**Background**
We sell adult novelty restraints. The range lacks a cuffed spreader bar: a rigid bar with a lockable wrist cuff at each end, which keeps a consenting partner's wrists a fixed distance apart. It is a toy, not police equipment, and buyers must never be left waiting for a key. We expect to sell 20,000 a year.

**Goals**
- The bar is 300 to 400 mm long and 20 to 26 mm thick, so that it can also be held.
- Each cuff suits wrists up to 180 mm round, and closes to an inner girth of 170 mm or less. It has at least 10 settings.
- An open cuff leaves a gap of at least 45 mm, so that the wrist goes in from the side.
- One hand can close it by pushing, with nothing to thread or buckle.
- One finger opens it at once, without a key, at every setting. This takes 4 to 15 N: less would open by accident, more is hard for a small hand.
- A small key, supplied in duplicate, opens it too.
- The cuffs can swing and tilt against the bar, so that the wrists are not twisted.

**Constraints**
- A pull of 300 N along the bar, wrist to wrist, leaves no permanent bend. The product is not for hanging from or tying to fixed objects.
- Mass is at most 320 g with both keys, without packing.
- It packs without tools into a carton 400 mm long inside.
- It is used indoors, against bare skin and sweat, and is wiped with a damp cloth. No edge may scratch.
- It costs at most €9 to make, packed. Processes and suppliers are open.

The designer's answer:

**What the brief comes down to**

The main load is 300 N along the bar. The second load is a wrist forcing a cuff open. The third is a finger, which must always be able to undo the lock. Mass and carton length decide the layout.

**1. A bar that leaves weight for the cuffs**

A solid aluminium rod at the brief's smallest size, 20 × 300 mm, weighs 254 g. That leaves 66 g for two cuffs, so the bar is a tube.

I take 6063-T6, 23 mm across with a 1.5 mm wall and 346 mm long: 101 mm² × 346 mm × 2.7 g/cm³ = 95 g. Two plug heads of 2 mm make it 350 mm. Sawn stock needs no tooling, and satin anodising stands sweat.

**2. Cuffs that fold back into the carton**

Cuffs fixed to the bar ends would be simplest. But a round opening for a 180 mm wrist is 57 mm across, and 300 + 2 × 57 = 414 mm, before any metal round the wrist. So the cuffs hang: a D-ring in cross holes, one chain link, and an eye on the lock case.

The ring swings about 150° to either side before its crown meets the tube. Folded back, a cuff reaches at most 148 mm from its hole. The holes are 164 mm from the middle, so the two cuffs do not meet.

**3. A ring that closes without welding**

A welded ring would need a separate bracket on the bar. An open D-ring hooks straight into the tube, which serves the cost aim. Its ends reach 10.5 mm in and stop 2 mm apart. That gap lets a die squeeze them past their springback.

With 150 N at each hole, 11.25 mm from the middle where the countersink ends, the moment at the crown is 150 × 11.25 = 1,690 N mm. On 3.8 mm wire (5.39 mm³) that is 313 MPa, or about 347 with the curvature, against 355 for S355. This ignores the help of the corners seated in the holes. Wire of 3.5 mm would reach about 440 MPa.

The corners are bent to 2.1 mm inside, just over half the wire. The holes are 4.8 mm, so that the second end can swing in.

**4. A cuff that one hand can close**

A strap and buckle soaks up sweat and needs two hands. A toothed plastic strap wipes clean, but its end must be threaded. A hinged steel bow with ratchet teeth closes by a push, so I use that.

The bow turns on a rivet at the far end of the cuff. Its teeth lie on an arc about that rivet, so they meet the pawl alike at every setting but the widest, where one tooth holds instead of two. The pitch is 2.8°, about 3 mm. Fourteen notches open the cuff from a 51 mm round (160 mm girth) to an oval of 51 × 71 mm (200 mm).

An empty bow passes through the case and between the cheek arms, and comes round again. Its nose tapers and the jaws are chamfered inside, so that it finds the slot.

**5. Two cheeks that are both lock case and fixed arm**

Each cheek is one blank of 1.5 mm S355. Bow and pawl run between the two, in a gap of 2.4 mm held by two 1.2 mm spacers.

At 300 N the arms bend most near their narrowest part: 300 × 28.8 = 8,640 N mm on 3 × 8.6² / 6 = 37 mm³ gives 234 MPa. Tension and curvature bring it to about 270. Strip of 1.2 mm would reach about 337 of 355, without the reserve that the ring has in its seated corners.

Both cheeks share one outline and differ only in the key's hole and the side of the chamfer. One cuff serves both ends. Both choices serve the cost aim.

**6. Teeth that hold, and a lever that lets go**

If the bow takes all 300 N, the force passes at most 32 mm from its pivot: 300 × 32 / 63 = 152 N at the teeth. The steep flanks are undercut by 0.4°, about 0.4 mm over their height. The load then passes 2 to 4 mm to the seating side of the pawl's pin. With radial flanks it would pass on the other side and lift the pawl.

The pawl's other arm is the safety lever, which stands about 6 mm out of the case. There is no double lock, since that could leave the lever blocked. But weight on the bow can then tighten the cuff on a wrist, so before release it needs a stop against further closing that the lever throws off too.

The spring is music wire, 0.4 mm, with 22 working coils and about 2 N/mm. Fitted 2.5 mm short, it gives 5 N, or about 5.6 N at the finger. The spacer stops the pawl at 9° of lift, with the spring at 11.4 mm; it is solid at 9.6.

Bow and pawl are hardened C45, because their teeth rub at every click.

**7. Rivets that cannot pinch**

Pivot rivet and pawl pin have shoulders 2.4 mm long. The cheeks close on these, not on the 2.2 mm bow or the 2 mm pawl. Both are soft C10C, so that their ends can be upset.

**Making, at 20,000 bars and 40,000 cuffs a year**

- Tube: sawn, drilled and countersunk in a jig, anodised.
- End plugs: HDPE, injection moulded, with a drafted hollow shank and no slides.
- D-ring and eye: wire-formed and tumbled. The ring gets thin nickel, which bears the squeeze. The eye is stainless and is butt welded through the link.
- Cheeks, spacers, bow, pawl and keys: blanked from coil, tumbled, nickel-chrome plated. Bow, pawl and keys are hardened first, and baked after plating.
- Pivot rivet and pawl pin: cold headed, barrel plated.
- Spring: coiled, stress relieved, phosphated and oiled.
- Bought: the 2.5 × 24 chain link, rated 40 kg, and the 2.5 mm case rivets.

**Assembly**

1. Thread the link on the open D-ring. Hook the eye through the link, close it, weld it and stretch it.
2. Stand three case rivets heads down in a nest. Add the rear cheek, pivot rivet and pawl pin.
3. Add both spacers, the eye, bow and pawl, then the spring in grease.
4. Add the front cheek and set all the ends. Try every notch and the lever.
5. Press the plugs into the tube.
6. Hook one end of each D-ring into its hole and squeeze the other in.
7. Pull test, check for burrs, wipe and pack with two keys.

**Check against the brief**

- Bar 350 mm long (300 to 400) and 23 mm thick (20 to 26): met.
- Girth 160 mm closed (at most 170) to 200 mm (at least 180), 14 settings (at least 10): met. The opening stays 51 mm wide and only grows the other way, so it does not suit a rigid round of more than 51 mm.
- Entry gap 51 mm (at least 45): met.
- Closing with one hand: the layout asks only for a push, but its ease isn't shown; to be tested on wrists.
- Lever force: met with the cuff slack, at about 6 N to start, 8 N to free the bow and 12 N at the stop. **Missed** while the cuff is pulled hard: 152 N on the teeth adds up to 152 × 4 / 18 = 34 N, plus friction. The user must ease the pull first. The cause is the teeth that seat under load. Before release the lock must change so that 4 to 15 N at the lever opens it both slack and at this load, friction and the stop against closing included. The model still shows the lock without this change and without that stop.
- Key, two supplied: the bit reaches 4.3 mm from the keyhole's middle and the lever's side is 2.9 mm away, so it lifts the pawl: met with the cuff slack. The changed lock must open by key too.
- Swing and tilt: met, by the ring's 150° to either side and a link that is loose in ring and eye.
- 300 N along the bar: to be tested. By calculation the ring reaches about 347 MPa and the arms 270, against 355. The curved ends of the eye bend too, and may take a slight set. So each welded eye must be stretched at over 300 N before it goes into the lock, and still fit the spacers.
- Mass: estimated at 288 g without the changes to lock and ring, which leaves 32 g for these; to be weighed once they are in.
- Carton: met, 350 mm of 400 with the cuffs folded back by hand.
- Skin, sweat and edges: to be tested, for scratching, corrosion and nickel release. Tumbled edges and plating serve this.
- €9: not costed; parts, assembly and packing must be priced before release. Served by the open ring, the shared cheek outline, the single cuff design and the bought link.

Weak spots still open, none of them mended in the model:

- If the bar is held and a cuff pulls sideways along the cross holes, the open ring spreads, at an estimated 155 to 200 N. Its ends must be locked together inside the tube.
- The lever is unguarded and frees the bow after about 1 mm. A cuff folded against the tube can press it open. The case needs a guard beside the lever that still lets a finger in.
- The bow's side play is 0.2 mm as drawn. Plating and strip tolerance can take most of it. Spacers and shoulders must be resized from the limits of the plated parts.

design.py (build123d, millimetres) builds the pieces and their assembly, and ends with product, the parts list, where each made piece names the folder of its shop programs. Its other words: bodies: what moves as one, the first standing still; joins: how the copies of a body hold; joints: a tree, each at 0 in the pose drawn; stops: copies that meet at the end of a range; followers: pushed along until they touch; springs: their two ends; order: each copy with the way it comes from, and how far; show: about six seconds of the product at work; set: formed after fitting; beside: lies by the product; yearly: how many are made in a year; spec: the ratings, loads, sizes and flows of such a product.

FILE: design.py
"""Spreader bar: a tube with a ratchet cuff hung from each end. Each cuff opens by its safety lever or by a key."""
from math import radians, tan

from build123d import *


# Bar
BAR_L, TUBE_D, PLUG_HEAD, PLUG_EDGE = 350, 23, 2, 0.8
TUBE_WALL = 1.5
PLUG_DEEP, PLUG_WALL, PLUG_PLAY, PLUG_DRAFT = 6, 1.5, 0.4, 1  # hollow shank, which ends short of the cross holes
RIBS, RIB_R, RIB_TIP_R, RIB_GRIP = 6, 0.8, 0.4, 0.6  # tapered ribs, which the bore crushes by RIB_GRIP on the diameter
RING_X, RING_HOLE, HOLE_MOUTH = 164, 4.8, 5.3  # deburred cross holes, from the middle of the bar
TUBE_L, BORE = BAR_L - 2 * PLUG_HEAD, TUBE_D - 2 * TUBE_WALL

# D-ring, on the wire's centre line; link; eye
RING_WIRE = 3.8
RING_R, RING_L, RING_CORNER = 14.5, 28, 4
RING_GAP = 2  # between its ends, in the middle of the tube: room to squeeze it past its springback
RING_STUB = RING_R - RING_CORNER - RING_GAP / 2
LINK_WIRE, LINK_PITCH, LINK_W = 2.5, 24, 10
EYE_WIRE, EYE_SLOT_L, EYE_SLOT_W = 2.4, 9.5, 3.4  # the wire fills the gap between the cheeks

# Lock case: origin at the middle rivet, x toward the bow's pivot, y toward the lever
CHEEK_T, BOW_T, PAWL_T, SHEET = 1.5, 2.2, 2, 1.2  # SHEET: spacers and key
GAP = 2 * SHEET  # two spacers lie between the cheeks
CASE_T = GAP + 2 * CHEEK_T
PIVOT, BOSS_R, OPENING_R = Vector(83, 0), 6.5, 25.5  # 14 notches open it from a round 51 to an oval 51 x 71, of 200 girth
JAW_R = BOSS_R + 2 * OPENING_R  # inner edge of the case and of the bow's tail, about the pivot
BACK, CORNER, JAW = Vector(-4, 8.5), Vector(3.2, 21.8), Vector(31, -24)
NECK, SHOULDER, ARM_END = Vector(11, 22.4), Vector(34, 29.5), 6
MOUTH, MOUTH_LAND, MOUTH_ANGLE = (Vector(20, -26), Vector(32, -24)), 0.1, 30  # chamfer inside each jaw, which steers the bow in
CORNER_R, PUNCH_R, FINE_R = 2, 0.5, 0.3
RIVETS, RIVET_D, RIVET_HEAD_D, RIVET_HEAD_H = [(0, 0), (5.5, 18), (5.5, -18)], 2.5, 4.4, 1.5
PAWL_PIN, PIN_END_D, PIN_HEAD_D, PIN_HEAD_H = Vector(13.6, 9.4), 2, 3, 0.6
PIVOT_D, PIN_D = 4, 2.8  # shoulders that bow and pawl turn on
PLAY, RUNNING_PLAY = 0.2, 0.25  # in punched holes: of rivets and pin ends, and of the shoulders
KEYHOLE, KEYHOLE_D, KEYWAY_L, KEYWAY_W, KEYWAY_ANGLE = Vector(9.5, 13.8), 3.8, 4.7, 1.6, 65
KEY_PILOT_D = 2.4  # centres the key in the rear cheek

# Bow; angles are about its pivot, from the cuff's axis toward the lever
BOW_R, HEEL_ANGLE = 34.5, -28.5
ROOT_R, TIP_R, FIRST_TOOTH, TOOTH_PITCH = 61.8, 63.8, -23.4, 2.8
TEETH, TOOTH_ROUND, CHIN_ANGLE, NOSE_ANGLE, NOSE_R = 17, 0.3, 13, 26, 60.5
NOSE_LAND, NOSE_TAPER = 0.3, 12  # both faces taper to the nose, so that it finds the slot
HOOK = 0.4  # undercut of the steep flank, so that a pull seats the pawl

# Pawl; its other arm is the safety lever; angles are about its pin, but PAWL_TOOTH is about the bow's pivot
LEVER_L, LEVER_W, LEVER_ANGLE = 20, 3.4, 83
HUB_R, TAIL_L, TAIL_ANGLE = 4, 28, -75
PAWL_LIFT, PAWL_DROP = 9, 1.5  # to its stops; it drops further with the bow out, so that the teeth seat it and not the stop
PAWL_TOOTH, PAWL_TEETH, TOOTH_PLAY, RELIEF = -15, 2, 0.1, 0.5

# Spring, from a pocket in the spacers to a notch in the pawl's tail
SPRING_D, SPRING_WIRE, SPRING_L, SPRING_FREE, SPRING_COILS = 2.2, 0.4, 14.5, 17, 22
SPRING_AT, NOTCH, NOTCH_W, POCKET_W = 20, 1, 3.4, 2.8

# Spacer
SPACER_END = 21  # the bow enters beyond it
SPACER_WALL, SPACER_WEB, RIVET_LAND, STOP_AT, EYE_PLAY = 19.5, 6.8, 3.8, 13, 0.3  # inner faces
PAWL_ROOM = Vector(16, -21)  # the wall steps out round the pawl's tail

# Key
KEY_BOW_D, KEY_EYE_D, KEY_L, KEY_W, KEY_TIP_W, KEY_BIT = 13, 7, 22, 3.2, 1.6, 4.3

BAR_ROLL = 6
ENDS = [(0, 5, (198.8, -3.8, 7), (-17, 15, 121), (216.8, -8.7), -8.5),
        (180, 2, (196.5, 0.8, 8.8), (3, 23, 107), (214.5, 0.9), -6.5)]
KEYS = [(-40, 18.5), (10, 18.5)]


def polar(radius, angle):
    return Vector(radius, 0).rotate(Axis.Z, angle)


def on_bow(radius, angle):
    return PIVOT + polar(radius, 180 - angle)


def on_pawl(along, left, arm=TAIL_ANGLE):
    return PAWL_PIN + polar(along, arm) + polar(left, arm + 90)


def near(shape, *points):
    return [shape.vertices().sort_by_distance(point)[0] for point in points]


def ratchet(first, count, play=0):
    """Root and tip of each tooth: a steep flank, then a ramp to the next root."""
    angles = [first + k * TOOTH_PITCH - play for k in range(count + 1)]
    return [point for a in angles for point in (on_bow(ROOT_R + play, a + HOOK), on_bow(TIP_R + play, a))][:-1]


SPRING_ANGLE = TAIL_ANGLE + 90 - PAWL_LIFT / 2
SPRING_TIP = on_pawl(SPRING_AT, NOTCH - HUB_R)
SPRING_FOOT = SPRING_TIP - polar(SPRING_L, SPRING_ANGLE)
SPRING_PLACE = Location(SPRING_FOOT, SPRING_ANGLE)
EYE_X = (RIVET_D + PLAY - EYE_SLOT_L) / 2  # the eye bears on the middle rivet
NOSE = on_bow(JAW_R, NOSE_ANGLE), on_bow(TIP_R + BOW_T, NOSE_ANGLE)
NOSE_BEVELS = [(NOSE, (BOW_T + side * NOSE_LAND) / 2, side * NOSE_TAPER) for side in (1, -1)]
REAR_BEVEL, FRONT_BEVEL = (MOUTH, MOUTH_LAND, MOUTH_ANGLE), (MOUTH, CHEEK_T - MOUTH_LAND, -MOUTH_ANGLE)
FROM_END = (Align.MIN, Align.CENTER)


def make_tube():
    with BuildPart() as tube:
        with BuildSketch(Plane.YZ):
            Circle(TUBE_D / 2)
            Circle(BORE / 2, mode=Mode.SUBTRACT)
        extrude(amount=TUBE_L / 2, both=True)
        with Locations(Plane.XZ.offset(TUBE_D / 2), (-Plane.XZ).offset(TUBE_D / 2)), Locations((RING_X, 0), (-RING_X, 0)):
            CounterSinkHole(RING_HOLE / 2, HOLE_MOUTH / 2, TUBE_D / 4, 90)
    return tube.part


def make_plug():
    shank, slope = (BORE - PLUG_PLAY) / 2, tan(radians(PLUG_DRAFT))
    rim, floor = (TUBE_D / 2 - PLUG_HEAD * slope, PLUG_HEAD), (shank - PLUG_WALL, 0)
    with BuildPart() as plug:
        with BuildSketch(Plane.XZ) as section:
            Polygon((0, 0), floor, (shank - PLUG_WALL + PLUG_DEEP * slope, -PLUG_DEEP), (shank - PLUG_DEEP * slope, -PLUG_DEEP),
                    (shank, 0), (TUBE_D / 2, 0), rim, (0, PLUG_HEAD), align=None)
            fillet(near(section.sketch_local, rim, floor), PLUG_EDGE)
        revolve(axis=Axis.Z)
        with Locations((0, 0, -PLUG_DEEP / 2)), PolarLocations((BORE + RIB_GRIP) / 2 - RIB_R, RIBS):
            Cone(RIB_TIP_R, RIB_R, PLUG_DEEP)
    return plug.part


def wire_form(path, diameter):
    with BuildPart() as piece:
        with BuildSketch(Plane(path @ 0, z_dir=path % 0)):
            Circle(diameter / 2)
        sweep(path=path)
    return piece.part


def make_d_ring():
    end, leg = RING_GAP / 2, RING_L - RING_R
    with BuildLine() as path:
        FilletPolyline((0, -end), (0, -RING_R), (leg, -RING_R), radius=RING_CORNER)
        ThreePointArc((leg, -RING_R), (RING_L, 0), (leg, RING_R))
        FilletPolyline((leg, RING_R), (0, RING_R), (0, end), radius=RING_CORNER)
    return wire_form(path.wire(), RING_WIRE)


def make_link():
    """One welded link, cut from stock chain."""
    return wire_form(SlotOverall(LINK_PITCH + LINK_WIRE, LINK_W - LINK_WIRE).wire(), LINK_WIRE)


def make_eye():
    """A short welded link that hangs on the middle rivet."""
    return wire_form(SlotOverall(EYE_SLOT_L + EYE_WIRE, EYE_SLOT_W + EYE_WIRE).wire(), EYE_WIRE)


def rounded(outline, radius):
    """Rounds every corner of a sketch's rim."""
    rim = outline.face().outer_wire().order_edges()
    fillet(near(outline, *(b @ 0 for a, b in zip(rim[-1:] + rim, rim) if (a % 1).get_angle(b % 0) > 20)), radius)


def lead_in(edge, z, angle):
    """What a bevel takes off. The metal lies left of the edge and rises from z; a negative angle bevels the underside."""
    along = edge[1] - edge[0]
    with BuildPart() as wedge:
        with BuildSketch(Plane(edge[0] + (0, 0, z), along.rotate(Axis.Z, 90), along)), Locations(Rot(0, 0, angle)):
            Rectangle(2 * CASE_T, GAP, align=(Align.CENTER, Align.MIN if angle > 0 else Align.MAX))
        extrude(amount=along.length)
    return wedge.part


def cheek_outline():
    """Lock cover and fixed arm in one, with the holes for rivets and pawl pin."""
    corners = JAW, (CORNER.X, -CORNER.Y), (BACK.X, -BACK.Y), BACK, CORNER
    crown, wrist, jaw = PIVOT + polar(BOSS_R, ARM_END), on_bow(BOSS_R, 0), on_bow(JAW_R, 0)
    with BuildSketch() as outline:
        with BuildLine():
            case = Polyline(*corners, NECK)
            neck = TangentArc(NECK, SHOULDER, tangent=case % 1)
            TangentArc(SHOULDER, crown, tangent=neck % 1)
            ThreePointArc(crown, PIVOT - (0, BOSS_R), wrist)
            TangentArc(wrist, jaw, tangent=(0, 1))
            TangentArc(jaw, JAW, tangent=(0, -1))
        make_face()
        fillet(near(outline, *corners), CORNER_R)
        with Locations(*RIVETS, PIVOT):
            Circle((RIVET_D + PLAY) / 2, mode=Mode.SUBTRACT)
        with Locations(PAWL_PIN):
            Circle((PIN_END_D + PLAY) / 2, mode=Mode.SUBTRACT)
    return outline.sketch


def make_front_cheek():
    with BuildPart() as cheek:
        with BuildSketch():
            add(cheek_outline())
            with Locations(Location(KEYHOLE, KEYWAY_ANGLE)):
                Circle(KEYHOLE_D / 2, mode=Mode.SUBTRACT)
                RectangleRounded(KEYWAY_L, KEYWAY_W, PUNCH_R, align=FROM_END, mode=Mode.SUBTRACT)
        extrude(amount=CHEEK_T)
        add(lead_in(*FRONT_BEVEL), mode=Mode.SUBTRACT)
    return cheek.part


def make_rear_cheek():
    with BuildPart() as cheek:
        with BuildSketch():
            add(cheek_outline())
            with Locations(KEYHOLE):
                Circle(KEY_PILOT_D / 2, mode=Mode.SUBTRACT)
        extrude(amount=CHEEK_T)
        add(lead_in(*REAR_BEVEL), mode=Mode.SUBTRACT)
    return cheek.part


def make_spacer():
    """Wall of the lock. One end stops the lever while the bow is out, and the inner face stops the lifted pawl."""
    lifted, dropped = TAIL_ANGLE - PAWL_LIFT, LEVER_ANGLE + PAWL_DROP
    rest = Axis(on_pawl(0, LEVER_W / 2, dropped), polar(1, dropped))
    stop = Axis(on_pawl(0, -HUB_R, lifted), polar(1, lifted))
    with BuildPart() as spacer:
        with BuildSketch() as outline:
            Polygon((2 * BACK.X, JAW.Y), (SPACER_END, JAW.Y), (SPACER_END, PAWL_ROOM.Y), PAWL_ROOM, stop.intersect(Plane.XZ.offset(SPACER_WALL)),
                    on_pawl(STOP_AT, -HUB_R, lifted), (SPACER_WEB, 0), (SPACER_WEB, SPACER_WALL), rest.intersect(Plane.XZ.offset(-SPACER_WALL)),
                    on_pawl(LEVER_L, LEVER_W / 2, dropped), (2 * BACK.X, SHOULDER.Y), align=None)
            with Locations(RIVETS[1]):
                Circle(RIVET_LAND)
            add(cheek_outline(), mode=Mode.INTERSECT)
            with Locations(SPRING_PLACE):
                Rectangle(SPRING_L, POCKET_W, align=FROM_END, mode=Mode.SUBTRACT)
            with Locations((EYE_X, 0)):
                SlotOverall(EYE_SLOT_L + 2 * (EYE_WIRE + EYE_PLAY), EYE_SLOT_W + 2 * (EYE_WIRE + EYE_PLAY), mode=Mode.SUBTRACT)
            rounded(outline, PUNCH_R)
        extrude(amount=SHEET)
    return spacer.part


def make_bow():
    teeth = ratchet(FIRST_TOOTH, TEETH)[:-1]
    heel, nose, chin = on_bow(ROOT_R, HEEL_ANGLE), on_bow(NOSE_R, NOSE_ANGLE), on_bow(JAW_R, CHIN_ANGLE)
    rim, wrist, jaw = on_bow(-BOSS_R, 0), on_bow(BOSS_R, 0), on_bow(JAW_R, 0)
    with BuildPart() as bow:
        with BuildSketch() as outline:
            with BuildLine():
                back = JernArc(rim, (0, -1), BOW_R, -90)
                TangentArc(back @ 1, heel, tangent=back % 1)
                Polyline(heel, *teeth, nose)
                tail = TangentArc(jaw, chin, tangent=(0, 1))
                TangentArc(chin, nose, tangent=tail % 1)
                TangentArc(jaw, wrist, tangent=(0, -1))
                TangentArc(wrist, rim, tangent=(0, 1))
            make_face()
            fillet(near(outline, *teeth), TOOTH_ROUND)
            fillet(near(outline, heel, nose), BOW_T / 2)
            with Locations(PIVOT):
                Circle((PIVOT_D + RUNNING_PLAY) / 2, mode=Mode.SUBTRACT)
        extrude(amount=BOW_T)
        add([lead_in(*bevel) for bevel in NOSE_BEVELS], mode=Mode.SUBTRACT)
    return bow.part


def make_pawl():
    teeth = ratchet(PAWL_TOOTH - TOOTH_PITCH, PAWL_TEETH, TOOTH_PLAY)[2:]
    lead_in = on_bow(TIP_R + RELIEF, PAWL_TOOTH - TOOTH_PITCH)
    throat = on_bow(TIP_R + RELIEF, PAWL_TOOTH + (PAWL_TEETH - 1) * TOOTH_PITCH - TOOTH_PLAY - HOOK / 4)
    with BuildPart() as pawl:
        with BuildSketch() as outline:
            Polygon(on_pawl(0, HUB_R), on_pawl(0, -HUB_R), on_pawl(TAIL_L, -HUB_R), lead_in, *teeth, throat, align=None)
            fillet(near(outline, *teeth, throat), TOOTH_ROUND)
            with Locations(Location(PAWL_PIN, LEVER_ANGLE)):
                Circle(HUB_R)
                SlotOverall(LEVER_L, LEVER_W, align=FROM_END)
                Circle((PIN_D + RUNNING_PLAY) / 2, mode=Mode.SUBTRACT)
            with Locations(SPRING_PLACE):
                Rectangle(SPRING_L, NOTCH_W, align=FROM_END, mode=Mode.SUBTRACT)
            rounded(outline, FINE_R)
        extrude(amount=PAWL_T)
    return pawl.part


def make_spring():
    with BuildPart() as spring:
        with BuildSketch():
            Circle(SPRING_D / 2)
            Circle(SPRING_D / 2 - SPRING_WIRE, mode=Mode.SUBTRACT)
        extrude(amount=SPRING_L)
    return spring.part


def pin(end_d, shoulder_d, head_d, head_h):
    """From z = 0 down through the case, with a head at each end. The shoulder holds the cheeks apart."""
    with BuildPart() as piece:
        with Locations((0, 0, -CASE_T / 2)):
            Cylinder(end_d / 2, CASE_T)
            Cylinder(shoulder_d / 2, GAP)
        with BuildSketch(Plane.XZ):
            with BuildLine():
                TangentArc((0, head_h), (head_d / 2, 0), tangent=(1, 0))
                Polyline((head_d / 2, 0), (0, 0), (0, head_h))
            make_face()
        mirror(revolve(axis=Axis.Z), Plane.XY.offset(-CASE_T / 2))
    return piece.part


def make_case_rivet():
    return pin(RIVET_D, RIVET_D, RIVET_HEAD_D, RIVET_HEAD_H)


def make_pivot_rivet():
    return pin(RIVET_D, PIVOT_D, RIVET_HEAD_D, RIVET_HEAD_H)


def make_pawl_pin():
    return pin(PIN_END_D, PIN_D, PIN_HEAD_D, PIN_HEAD_H)


def make_key():
    """Its tip centres in the rear cheek, and its bit turns against the lever's arm."""
    with BuildPart() as key:
        with BuildSketch() as outline:
            Circle(KEY_BOW_D / 2)
            Rectangle(KEY_L - CHEEK_T, KEY_W, align=FROM_END)
            Rectangle(KEY_L, KEY_TIP_W, align=FROM_END)
            with Locations((KEY_L - CHEEK_T, 0)):
                Rectangle(PAWL_T, KEY_BIT, align=(Align.MAX, Align.MIN))
            rounded(outline, FINE_R)
            Circle(KEY_EYE_D / 2, mode=Mode.SUBTRACT)
        extrude(amount=SHEET)
    return key.part


bar = Pos(0, 0, TUBE_D / 2) * Rot(BAR_ROLL, 0, 0)
turns = [Rot(0, 0, turn) for turn, *_ in ENDS]
rings = [bar * Rot(0, 0, turn) * Pos(RING_X, 0) * Rot(0, droop, 0) for turn, droop, *_ in ENDS]
links = [Rot(0, 0, turn) * Pos(at) * Rot(0, 0, yaw) * Rot(0, pitch, 0) * Rot(roll, 0, 0) for turn, _, at, (yaw, pitch, roll), *_ in ENDS]
cuffs = [Rot(0, 0, turn) * Pos(*at, RIVET_HEAD_H) * Rot(0, 0, angle) for turn, *_, at, angle in ENDS]
top, middle = Pos(0, 0, CASE_T), Pos(0, 0, CASE_T / 2)

if __name__ == "__main__":
    plug, d_ring, link, eye, key = make_plug(), make_d_ring(), make_link(), make_eye(), make_key()
    front, rear, spacer, bow, pawl = make_front_cheek(), make_rear_cheek(), make_spacer(), make_bow(), make_pawl()
    spring, rivet, pivot_rivet, pawl_pin = make_spring(), make_case_rivet(), make_pivot_rivet(), make_pawl_pin()
    assembly = Compound(children=[
        bar * make_tube(),  # Tube-1
        *[bar * turn * Pos(TUBE_L / 2, 0) * Rot(0, 90, 0) * plug for turn in turns],  # End plug
        *[place * d_ring for place in rings],  # D-ring
        *[place * link for place in links],  # Link
        *[cuff * middle * Pos(EYE_X, 0) * eye for cuff in cuffs],  # Eye
        *[cuff * rear for cuff in cuffs],  # Rear cheek
        *[cuff * Pos(0, 0, CHEEK_T + k * SHEET) * spacer for cuff in cuffs for k in (0, 1)],  # Spacer
        *[cuff * Pos(0, 0, CHEEK_T + GAP) * front for cuff in cuffs],  # Front cheek
        *[cuff * middle * Pos(0, 0, -BOW_T / 2) * bow for cuff in cuffs],  # Bow
        *[cuff * middle * Pos(0, 0, -PAWL_T / 2) * pawl for cuff in cuffs],  # Pawl
        *[cuff * middle * SPRING_PLACE * Rot(0, 90, 0) * spring for cuff in cuffs],  # Pawl spring
        *[cuff * top * Pos(PAWL_PIN) * pawl_pin for cuff in cuffs],  # Pawl pin
        *[cuff * top * Pos(PIVOT) * pivot_rivet for cuff in cuffs],  # Pivot rivet
        *[cuff * top * Pos(at) * rivet for cuff in cuffs for at in RIVETS],  # Case rivet
        *[Pos(at) * key for at in KEYS],  # Key
    ])


def spot(place, point=(0, 0, 0)):
    return list((place * Pos(point)).position)


def way(place, direction):
    return spot(Location((0, 0, 0), place.orientation), direction)


# The two ends are alike.
UP = [0, 0, 1]
HOOK_ON = [[(-3.8, -0.5, 1.1), (1, 12, 0.5)], [(-3.8, -0.3, 1.7), (0.4, 12, -1.8)]]  # each eye's way off its link, before it is closed
bodies, joins, joints, stops, springs, followers, order = {"bar": []}, [], [], [], [], [], []
for n, (ring, cuff) in enumerate(zip(rings, cuffs), 1):
    spacers, rivets = [f"Spacer-{2 * n - k}" for k in (1, 0)], [f"Case rivet-{3 * n - k}" for k in (2, 1, 0)]
    studs = [f"Pivot rivet-{n}", f"Pawl pin-{n}"]
    outward, lock = way(turns[n - 1], (1, 0, 0)), cuff * middle
    bodies |= {f"ring {n}": [f"D-ring-{n}"], f"link {n}": [f"Link-{n}"], f"bow {n}": [f"Bow-{n}"], f"pawl {n}": [f"Pawl-{n}"],
               f"case {n}": [f"{name}-{n}" for name in ("Rear cheek", "Front cheek", "Eye", "Pawl spring")] + spacers + rivets + studs}
    joins += [[f"End plug-{n}", "Tube-1", "press"], *([stud, f"{side} cheek-{n}", "stake"] for stud in studs for side in ("Front", "Rear"))]
    joints += [
        {"name": f"ring {n}", "type": "hinge", "on": "bar", "moves": f"ring {n}", "at": spot(ring), "axis": way(ring, (0, -1, 0)), "slack": True},
        # The link slides as well as swings in ring and eye
        {"name": f"link {n}", "type": "ball", "on": f"ring {n}", "moves": f"link {n}", "at": spot(ring, (RING_L, 0)), "axis": outward, "slack": True},
        {"name": f"cuff {n}", "type": "ball", "on": f"link {n}", "moves": f"case {n}", "at": spot(lock, (EYE_X - EYE_SLOT_L / 2, 0)), "axis": outward, "slack": True},
        {"name": f"lever {n}", "type": "hinge", "on": f"case {n}", "moves": f"pawl {n}", "at": spot(lock, PAWL_PIN), "axis": [0, 0, -1], "range": [-PAWL_DROP, PAWL_LIFT]},
        # The bow turns all round. Only opening needs the lever: in closing, the pawl rides over the teeth
        {"name": f"bow {n}", "type": "hinge", "on": f"case {n}", "moves": f"bow {n}", "at": spot(lock, PIVOT), "axis": UP,
         "after": {f"lever {n}": PAWL_LIFT}, "holds_by": [f"Pawl-{n}", f"Bow-{n}"]}]
    stops += [{"joint": f"lever {n}", "at": at, "between": [f"Pawl-{n}", spacers[0]]} for at in (-PAWL_DROP, PAWL_LIFT)]
    springs += [{"copy": f"Pawl spring-{n}", "from": [f"case {n}", spot(lock, SPRING_FOOT)], "to": [f"pawl {n}", spot(lock, SPRING_TIP)]}]
    followers += [{"joint": f"lever {n}", "between": [f"Pawl-{n}", f"Bow-{n}"], "toward": -1}]
    # The case rivets stand heads down in a nest and pilot the stack; the studs' ends go on into the nest. The spring goes in just before the front cheek, in grease.
    stack = [[f"Rear cheek-{n}"], studs, spacers[:1], spacers[1:], [f"@chain {n}"], [f"Bow-{n}"], [f"Pawl-{n}"], [f"Pawl spring-{n}"], [f"Front cheek-{n}"]]
    order += [{"group": f"chain {n}", "steps": [{"put": [f"D-ring-{n}"]}, {"put": [f"Link-{n}"], "along": f"D-ring-{n}"},
                                                {"put": [f"Eye-{n}"], "path": [way(cuff, move) for move in HOOK_ON[n - 1]]}]},
              {"group": f"cuff {n}", "steps": [{"put": rivets}, *({"put": put, "from": UP, "travel": 20} for put in stack)]},
              {"put": [f"End plug-{n}"], "from": outward, "travel": 15},
              {"put": [f"@cuff {n}"], "path": [way(ring, (0, -TUBE_D / 2, 0)), way(ring, (RING_L, 0, 0))]}]


def both(seconds, **moves):
    return {"move": {f"{joint} {n}": to for joint, to in moves.items() for n in (1, 2)}, "seconds": seconds}

product = {
    "name": "Spreader bar with ratchet cuffs",
    "yearly": 20000,
    "pieces": {
        "Tube": {"folder": "tube", "material": "aluminium 6063-T6", "finish": "aluminium"},
        "End plug": {"folder": "end_plug", "material": "HDPE", "finish": "black plastic"},
        "D-ring": {"folder": "d_ring", "material": "structural steel S355", "finish": "nickel", "set": True},
        "Link": {"bought": "link chain DIN5685-C 2.5 x 24, 1 link, 40 kg, zinc-plated", "material": "mild steel", "finish": "zinc steel", "grams": 2.4},
        "Eye": {"folder": "eye", "material": "stainless steel 304", "finish": "stainless steel", "set": True},
        "Rear cheek": {"folder": "rear_cheek", "material": "structural steel S355", "finish": "chrome"},
        "Front cheek": {"folder": "front_cheek", "material": "structural steel S355", "finish": "chrome"},
        "Spacer": {"folder": "spacer", "material": "structural steel S355", "finish": "chrome"},
        "Bow": {"folder": "bow", "material": "steel C45", "finish": "chrome"},
        "Pawl": {"folder": "pawl", "material": "steel C45", "finish": "chrome"},
        "Pawl spring": {"folder": "pawl_spring", "material": "spring steel", "finish": "blackened steel"},  # music wire, EN 10270-1 DH
        "Pawl pin": {"folder": "pawl_pin", "material": "cold-heading steel C10C", "finish": "nickel", "set": True},
        "Pivot rivet": {"folder": "pivot_rivet", "material": "cold-heading steel C10C", "finish": "nickel", "set": True},
        "Case rivet": {"bought": f"RIVET {RIVET_D}x{CASE_T:g}", "finish": "nickel"},
        "Key": {"folder": "key", "material": "steel C45", "finish": "chrome"}},
    "bodies": bodies, "joins": joins, "joints": joints, "stops": stops, "springs": springs, "followers": followers,
    "order": [{"put": ["Tube-1"]}, *order, {"put": ["Key-1", "Key-2"], "from": UP, "travel": 30}],
    "beside": ["Key-1", "Key-2"],
    "spec": {"loads": [{"on": "Bow-1", "newtons": 300, "way": [1, 0, 0]}, {"on": "Bow-2", "newtons": 300, "way": [-1, 0, 0]}]},
    "show": [both(0.5, lever=PAWL_LIFT), both(1.3, bow=140), both(0.3, lever=0), both(0.8, bow=35), both(1.5, bow=0), both(1, ring=90), both(1, ring=0)],
}
